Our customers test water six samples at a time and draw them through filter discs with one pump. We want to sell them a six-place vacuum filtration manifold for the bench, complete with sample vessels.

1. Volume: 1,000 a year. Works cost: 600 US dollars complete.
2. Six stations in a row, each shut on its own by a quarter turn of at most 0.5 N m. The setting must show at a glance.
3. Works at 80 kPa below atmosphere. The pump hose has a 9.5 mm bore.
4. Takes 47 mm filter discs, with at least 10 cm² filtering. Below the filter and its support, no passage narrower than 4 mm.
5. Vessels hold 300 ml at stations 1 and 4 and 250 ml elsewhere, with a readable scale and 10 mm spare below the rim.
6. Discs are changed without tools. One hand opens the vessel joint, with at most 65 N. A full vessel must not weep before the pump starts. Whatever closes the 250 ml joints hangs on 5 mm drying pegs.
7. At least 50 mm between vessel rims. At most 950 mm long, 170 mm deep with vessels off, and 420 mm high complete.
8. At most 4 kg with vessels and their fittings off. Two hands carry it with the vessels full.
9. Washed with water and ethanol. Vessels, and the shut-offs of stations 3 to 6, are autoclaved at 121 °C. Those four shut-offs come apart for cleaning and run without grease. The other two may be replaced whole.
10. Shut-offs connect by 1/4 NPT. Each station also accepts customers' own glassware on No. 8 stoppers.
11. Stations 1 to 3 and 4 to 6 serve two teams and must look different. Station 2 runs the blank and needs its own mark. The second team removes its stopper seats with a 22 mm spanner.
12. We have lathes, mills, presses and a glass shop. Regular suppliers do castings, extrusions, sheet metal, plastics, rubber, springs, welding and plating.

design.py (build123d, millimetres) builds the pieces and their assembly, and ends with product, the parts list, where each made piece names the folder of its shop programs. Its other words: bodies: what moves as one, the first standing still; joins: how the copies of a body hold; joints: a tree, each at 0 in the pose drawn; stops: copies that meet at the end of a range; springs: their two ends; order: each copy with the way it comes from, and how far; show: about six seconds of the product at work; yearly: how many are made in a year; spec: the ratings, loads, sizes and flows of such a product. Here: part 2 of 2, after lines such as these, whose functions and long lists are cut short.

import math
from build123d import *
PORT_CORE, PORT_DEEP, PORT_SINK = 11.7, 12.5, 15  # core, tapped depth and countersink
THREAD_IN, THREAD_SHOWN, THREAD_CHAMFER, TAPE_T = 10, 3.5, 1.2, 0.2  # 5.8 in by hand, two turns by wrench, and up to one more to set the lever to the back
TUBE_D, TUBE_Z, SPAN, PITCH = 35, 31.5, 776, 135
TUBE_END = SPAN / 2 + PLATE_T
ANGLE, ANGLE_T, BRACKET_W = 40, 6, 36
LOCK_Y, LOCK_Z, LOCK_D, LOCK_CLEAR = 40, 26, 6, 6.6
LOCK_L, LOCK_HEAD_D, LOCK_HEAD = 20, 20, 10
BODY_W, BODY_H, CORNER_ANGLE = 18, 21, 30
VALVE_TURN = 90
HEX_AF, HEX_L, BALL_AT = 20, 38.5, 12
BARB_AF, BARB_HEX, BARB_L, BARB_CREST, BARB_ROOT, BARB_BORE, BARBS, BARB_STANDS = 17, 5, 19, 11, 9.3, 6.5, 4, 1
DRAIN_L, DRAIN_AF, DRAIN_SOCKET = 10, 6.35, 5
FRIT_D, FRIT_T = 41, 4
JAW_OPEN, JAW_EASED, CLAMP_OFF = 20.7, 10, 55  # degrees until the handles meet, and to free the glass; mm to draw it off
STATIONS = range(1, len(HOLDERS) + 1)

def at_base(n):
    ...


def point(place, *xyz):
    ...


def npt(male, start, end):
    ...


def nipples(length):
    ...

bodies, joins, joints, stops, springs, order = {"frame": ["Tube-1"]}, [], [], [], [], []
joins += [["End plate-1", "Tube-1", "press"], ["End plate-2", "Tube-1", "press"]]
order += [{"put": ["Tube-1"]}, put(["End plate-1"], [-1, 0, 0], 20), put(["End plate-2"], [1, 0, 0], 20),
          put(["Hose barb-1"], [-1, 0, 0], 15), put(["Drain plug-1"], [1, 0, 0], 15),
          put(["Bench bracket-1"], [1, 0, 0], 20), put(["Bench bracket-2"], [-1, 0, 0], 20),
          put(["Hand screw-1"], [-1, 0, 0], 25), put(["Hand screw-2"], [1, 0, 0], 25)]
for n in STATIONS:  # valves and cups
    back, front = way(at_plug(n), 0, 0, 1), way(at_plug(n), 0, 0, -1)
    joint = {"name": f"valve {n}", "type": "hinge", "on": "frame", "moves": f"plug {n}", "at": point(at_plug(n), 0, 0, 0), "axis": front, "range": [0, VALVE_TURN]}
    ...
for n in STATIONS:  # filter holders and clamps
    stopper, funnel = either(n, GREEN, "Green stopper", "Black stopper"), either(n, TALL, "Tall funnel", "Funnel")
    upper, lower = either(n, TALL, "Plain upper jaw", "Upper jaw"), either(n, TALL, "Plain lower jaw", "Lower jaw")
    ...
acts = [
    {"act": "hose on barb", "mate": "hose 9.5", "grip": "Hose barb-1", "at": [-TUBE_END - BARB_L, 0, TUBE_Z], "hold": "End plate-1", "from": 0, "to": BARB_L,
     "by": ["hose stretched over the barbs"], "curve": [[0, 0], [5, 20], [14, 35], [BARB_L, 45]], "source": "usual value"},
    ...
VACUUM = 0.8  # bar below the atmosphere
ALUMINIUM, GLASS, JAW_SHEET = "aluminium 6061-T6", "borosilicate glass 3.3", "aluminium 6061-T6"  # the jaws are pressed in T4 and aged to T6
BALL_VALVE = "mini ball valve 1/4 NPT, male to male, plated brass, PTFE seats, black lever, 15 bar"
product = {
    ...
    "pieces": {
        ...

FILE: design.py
        "End plate": {"folder": "end_plate", "material": ALUMINIUM, "finish": "anodised aluminium"},
        "Bench bracket": {"folder": "bench_bracket", "material": ALUMINIUM, "finish": "anodised aluminium",
                          "threads": [{"male": False, "d": LOCK_D, "pitch": 1, "from": [0, 0, LOCK_Z], "to": [ANGLE_T, 0, LOCK_Z]}]},
        "Valve body": {"folder": "valve_body", "material": "brass C360", "finish": "chrome", "threads": nipples(BODY_H)},
        "Valve plug": {"folder": "valve_plug", "material": "stainless steel 316", "finish": "stainless steel"},
        "Valve lever": {"folder": "valve_lever", "material": "PEI", "finish": "white plastic"},
        "Grey cup": {"folder": "grey_cup", "material": ALUMINIUM, "finish": "#5c6063 hard anodised", "threads": [npt(False, [0, 0, 0], [0, 0, PORT_DEEP])]},
        "Silver cup": {"folder": "silver_cup", "material": ALUMINIUM, "finish": "anodised aluminium", "threads": [npt(False, [0, 0, 0], [0, 0, PORT_DEEP])]},
        "Black stopper": {"folder": "black_stopper", "material": "rubber EPDM", "finish": "black rubber"},
        "Green stopper": {"folder": "green_stopper", "material": "rubber EPDM", "finish": "#2c4a4c rubber"},
        "Support base": {"folder": "support_base", "material": GLASS, "finish": "clear"},
        "Long support base": {"folder": "long_support_base", "material": GLASS, "finish": "clear"},
        "Funnel": {"folder": "funnel", "material": GLASS, "finish": "clear"},
        "Tall funnel": {"folder": "tall_funnel", "material": GLASS, "finish": "clear"},
        "Upper jaw": {"folder": "upper_jaw", "material": JAW_SHEET, "finish": "#1c4a9c anodised"},
        "Lower jaw": {"folder": "lower_jaw", "material": JAW_SHEET, "finish": "#1c4a9c anodised"},
        "Plain upper jaw": {"folder": "plain_upper_jaw", "material": JAW_SHEET, "finish": "#08609c anodised"},
        "Plain lower jaw": {"folder": "plain_lower_jaw", "material": JAW_SHEET, "finish": "#08609c anodised"},
        "Hinge pin": {"folder": "hinge_pin", "material": "stainless steel 303", "finish": "stainless steel"},
        "Spring arbor": {"folder": "spring_arbor", "material": "stainless steel 304", "finish": "stainless steel"},
        "Clamp spring": {"folder": "clamp_spring", "material": "stainless spring steel 301", "finish": "#55504a steel"},
        "Ball valve body": {"bought": BALL_VALVE, "material": "brass", "finish": "chrome", "grams": 85, "threads": nipples(HEX_L)},
        "Ball valve lever": {"bought": BALL_VALVE, "material": "PA6", "finish": "black plastic", "grams": 9},
        "Hose barb": {"bought": "hose barb 1/4 NPT, hose 9.5 mm, straight, nylon", "material": "PA6", "finish": "white plastic", "grams": 3.5,
                      "threads": [npt(True, [0, 0, 0], [0, 0, -THREAD_IN - BARB_STANDS])]},
        "Drain plug": {"bought": "taper screw plug 1/4 NPT, stainless, hexagon socket", "material": "stainless steel 316", "finish": "stainless steel", "grams": 10,
                       "threads": [npt(True, [0, 0, 0], [0, 0, -DRAIN_L])]},
        "Hand screw": {"bought": "knurled thumb screw M6 x 20, stainless, head 20 x 10", "material": "stainless steel 303", "finish": "stainless steel", "grams": 29,
                       "threads": [{"male": True, "d": LOCK_D, "pitch": 1, "from": [0, 0, 0], "to": [0, 0, -LOCK_L]}]},
        "Back O-ring": {"bought": "ORING 9.5x1.5", "material": "rubber FKM"},
        "Front O-ring": {"bought": "ORING 11.5x1.5", "material": "rubber FKM"},
        "Port O-ring": {"bought": "O-ring 6 x 1.5, FKM 75", "material": "rubber FKM", "finish": "black rubber", "grams": 0.08},  # drawn as it lies, curved to the plug
        "Circlip": {"bought": "shaft circlip DIN 471 12 x 1, groove 11.5 x 1.1", "material": "stainless spring steel 301", "finish": "#55504a steel", "grams": 0.5},
        "Stop pin": {"bought": "grooved pin 2 x 8, stainless, ISO 8740", "material": "stainless steel 303", "finish": "stainless steel", "grams": 0.2},
        "Wave washer": {"bought": "DIN137 M3", "material": "stainless spring steel 301", "finish": "stainless steel"},
        "Lever screw": {"bought": "ISO7045 M3x8", "material": "stainless steel 304"},
        "E-clip": {"bought": "DIN6799 5", "material": "stainless spring steel 301", "finish": "stainless steel"},
        "Thread tape": {"bought": "PTFE thread seal tape, 12 mm", "material": "PTFE", "finish": "white plastic", "grams": 0.1},
        "Frit": {"bought": "glass frit disc 41 x 4, borosilicate, porosity 2", "material": GLASS, "finish": "white glass", "grams": 7},
        "Membrane": {"bought": "membrane filter disc 47 mm, 0.45 um", "material": "PVDF", "finish": "white plastic", "grams": 0.1},
    },
    "bodies": bodies, "joins": joins, "joints": joints, "stops": stops, "springs": springs, "order": order,
    "show": [{"move": {"clamp 5": JAW_EASED}, "seconds": 0.6}, {"move": {"clamp off 5": CLAMP_OFF}, "seconds": 0.7}, {"move": {"funnel 5": 50}, "seconds": 0.7},
             {"move": {"funnel 5": 0}, "seconds": 0.7}, {"move": {"clamp off 5": 0}, "seconds": 0.7}, {"move": {"clamp 5": 0}, "seconds": 0.6},
             {"move": {f"valve {n}": VALVE_TURN for n in STATIONS}, "seconds": 1}, {"move": {f"valve {n}": 0 for n in STATIONS}, "seconds": 1}],
    "spec": {
        "size": [835, None, None], "bar": VACUUM, "range_c": [4, 121], "meets": ["water", "ethanol", "autoclave"],
        "mates": [["Tube-1", "NPT 1/4"], ["Membrane-1", "filter disc 47"], ["Support base-1", "filter 47"]],
        "wetted": ["Funnel-1", "Tall funnel-1", "Membrane-1", "Frit-1", "Support base-1", "Long support base-1", "Black stopper-1", "Green stopper-1", "Grey cup-1", "Silver cup-1",
                   "Valve body-1", "Valve plug-1", "Back O-ring-1", "Front O-ring-1", "Port O-ring-1", "Thread tape-1", "Ball valve body-1", "Tube-1", "Hose barb-1", "Drain plug-1"],
        "flows": [{"of": "water", "bar": -VACUUM, "in": point(at_base(n), 0, 0, -2 * FRIT_T), "out": [-TUBE_END - BARB_L, 0, TUBE_Z], "bore": 5,
                   "open": {f"valve {n}": 0}, "shut": {f"valve {n}": VALVE_TURN}} for n in (1, 3)],
        "loads": [{"on": "Black stopper-3", "newtons": 100, "way": [0, 0, -1]}, {"joint": "clamp 5", "newtons": 60}, {"joint": "valve 5", "newton_metres": 0.5}],
        "acts": acts,
    },
}
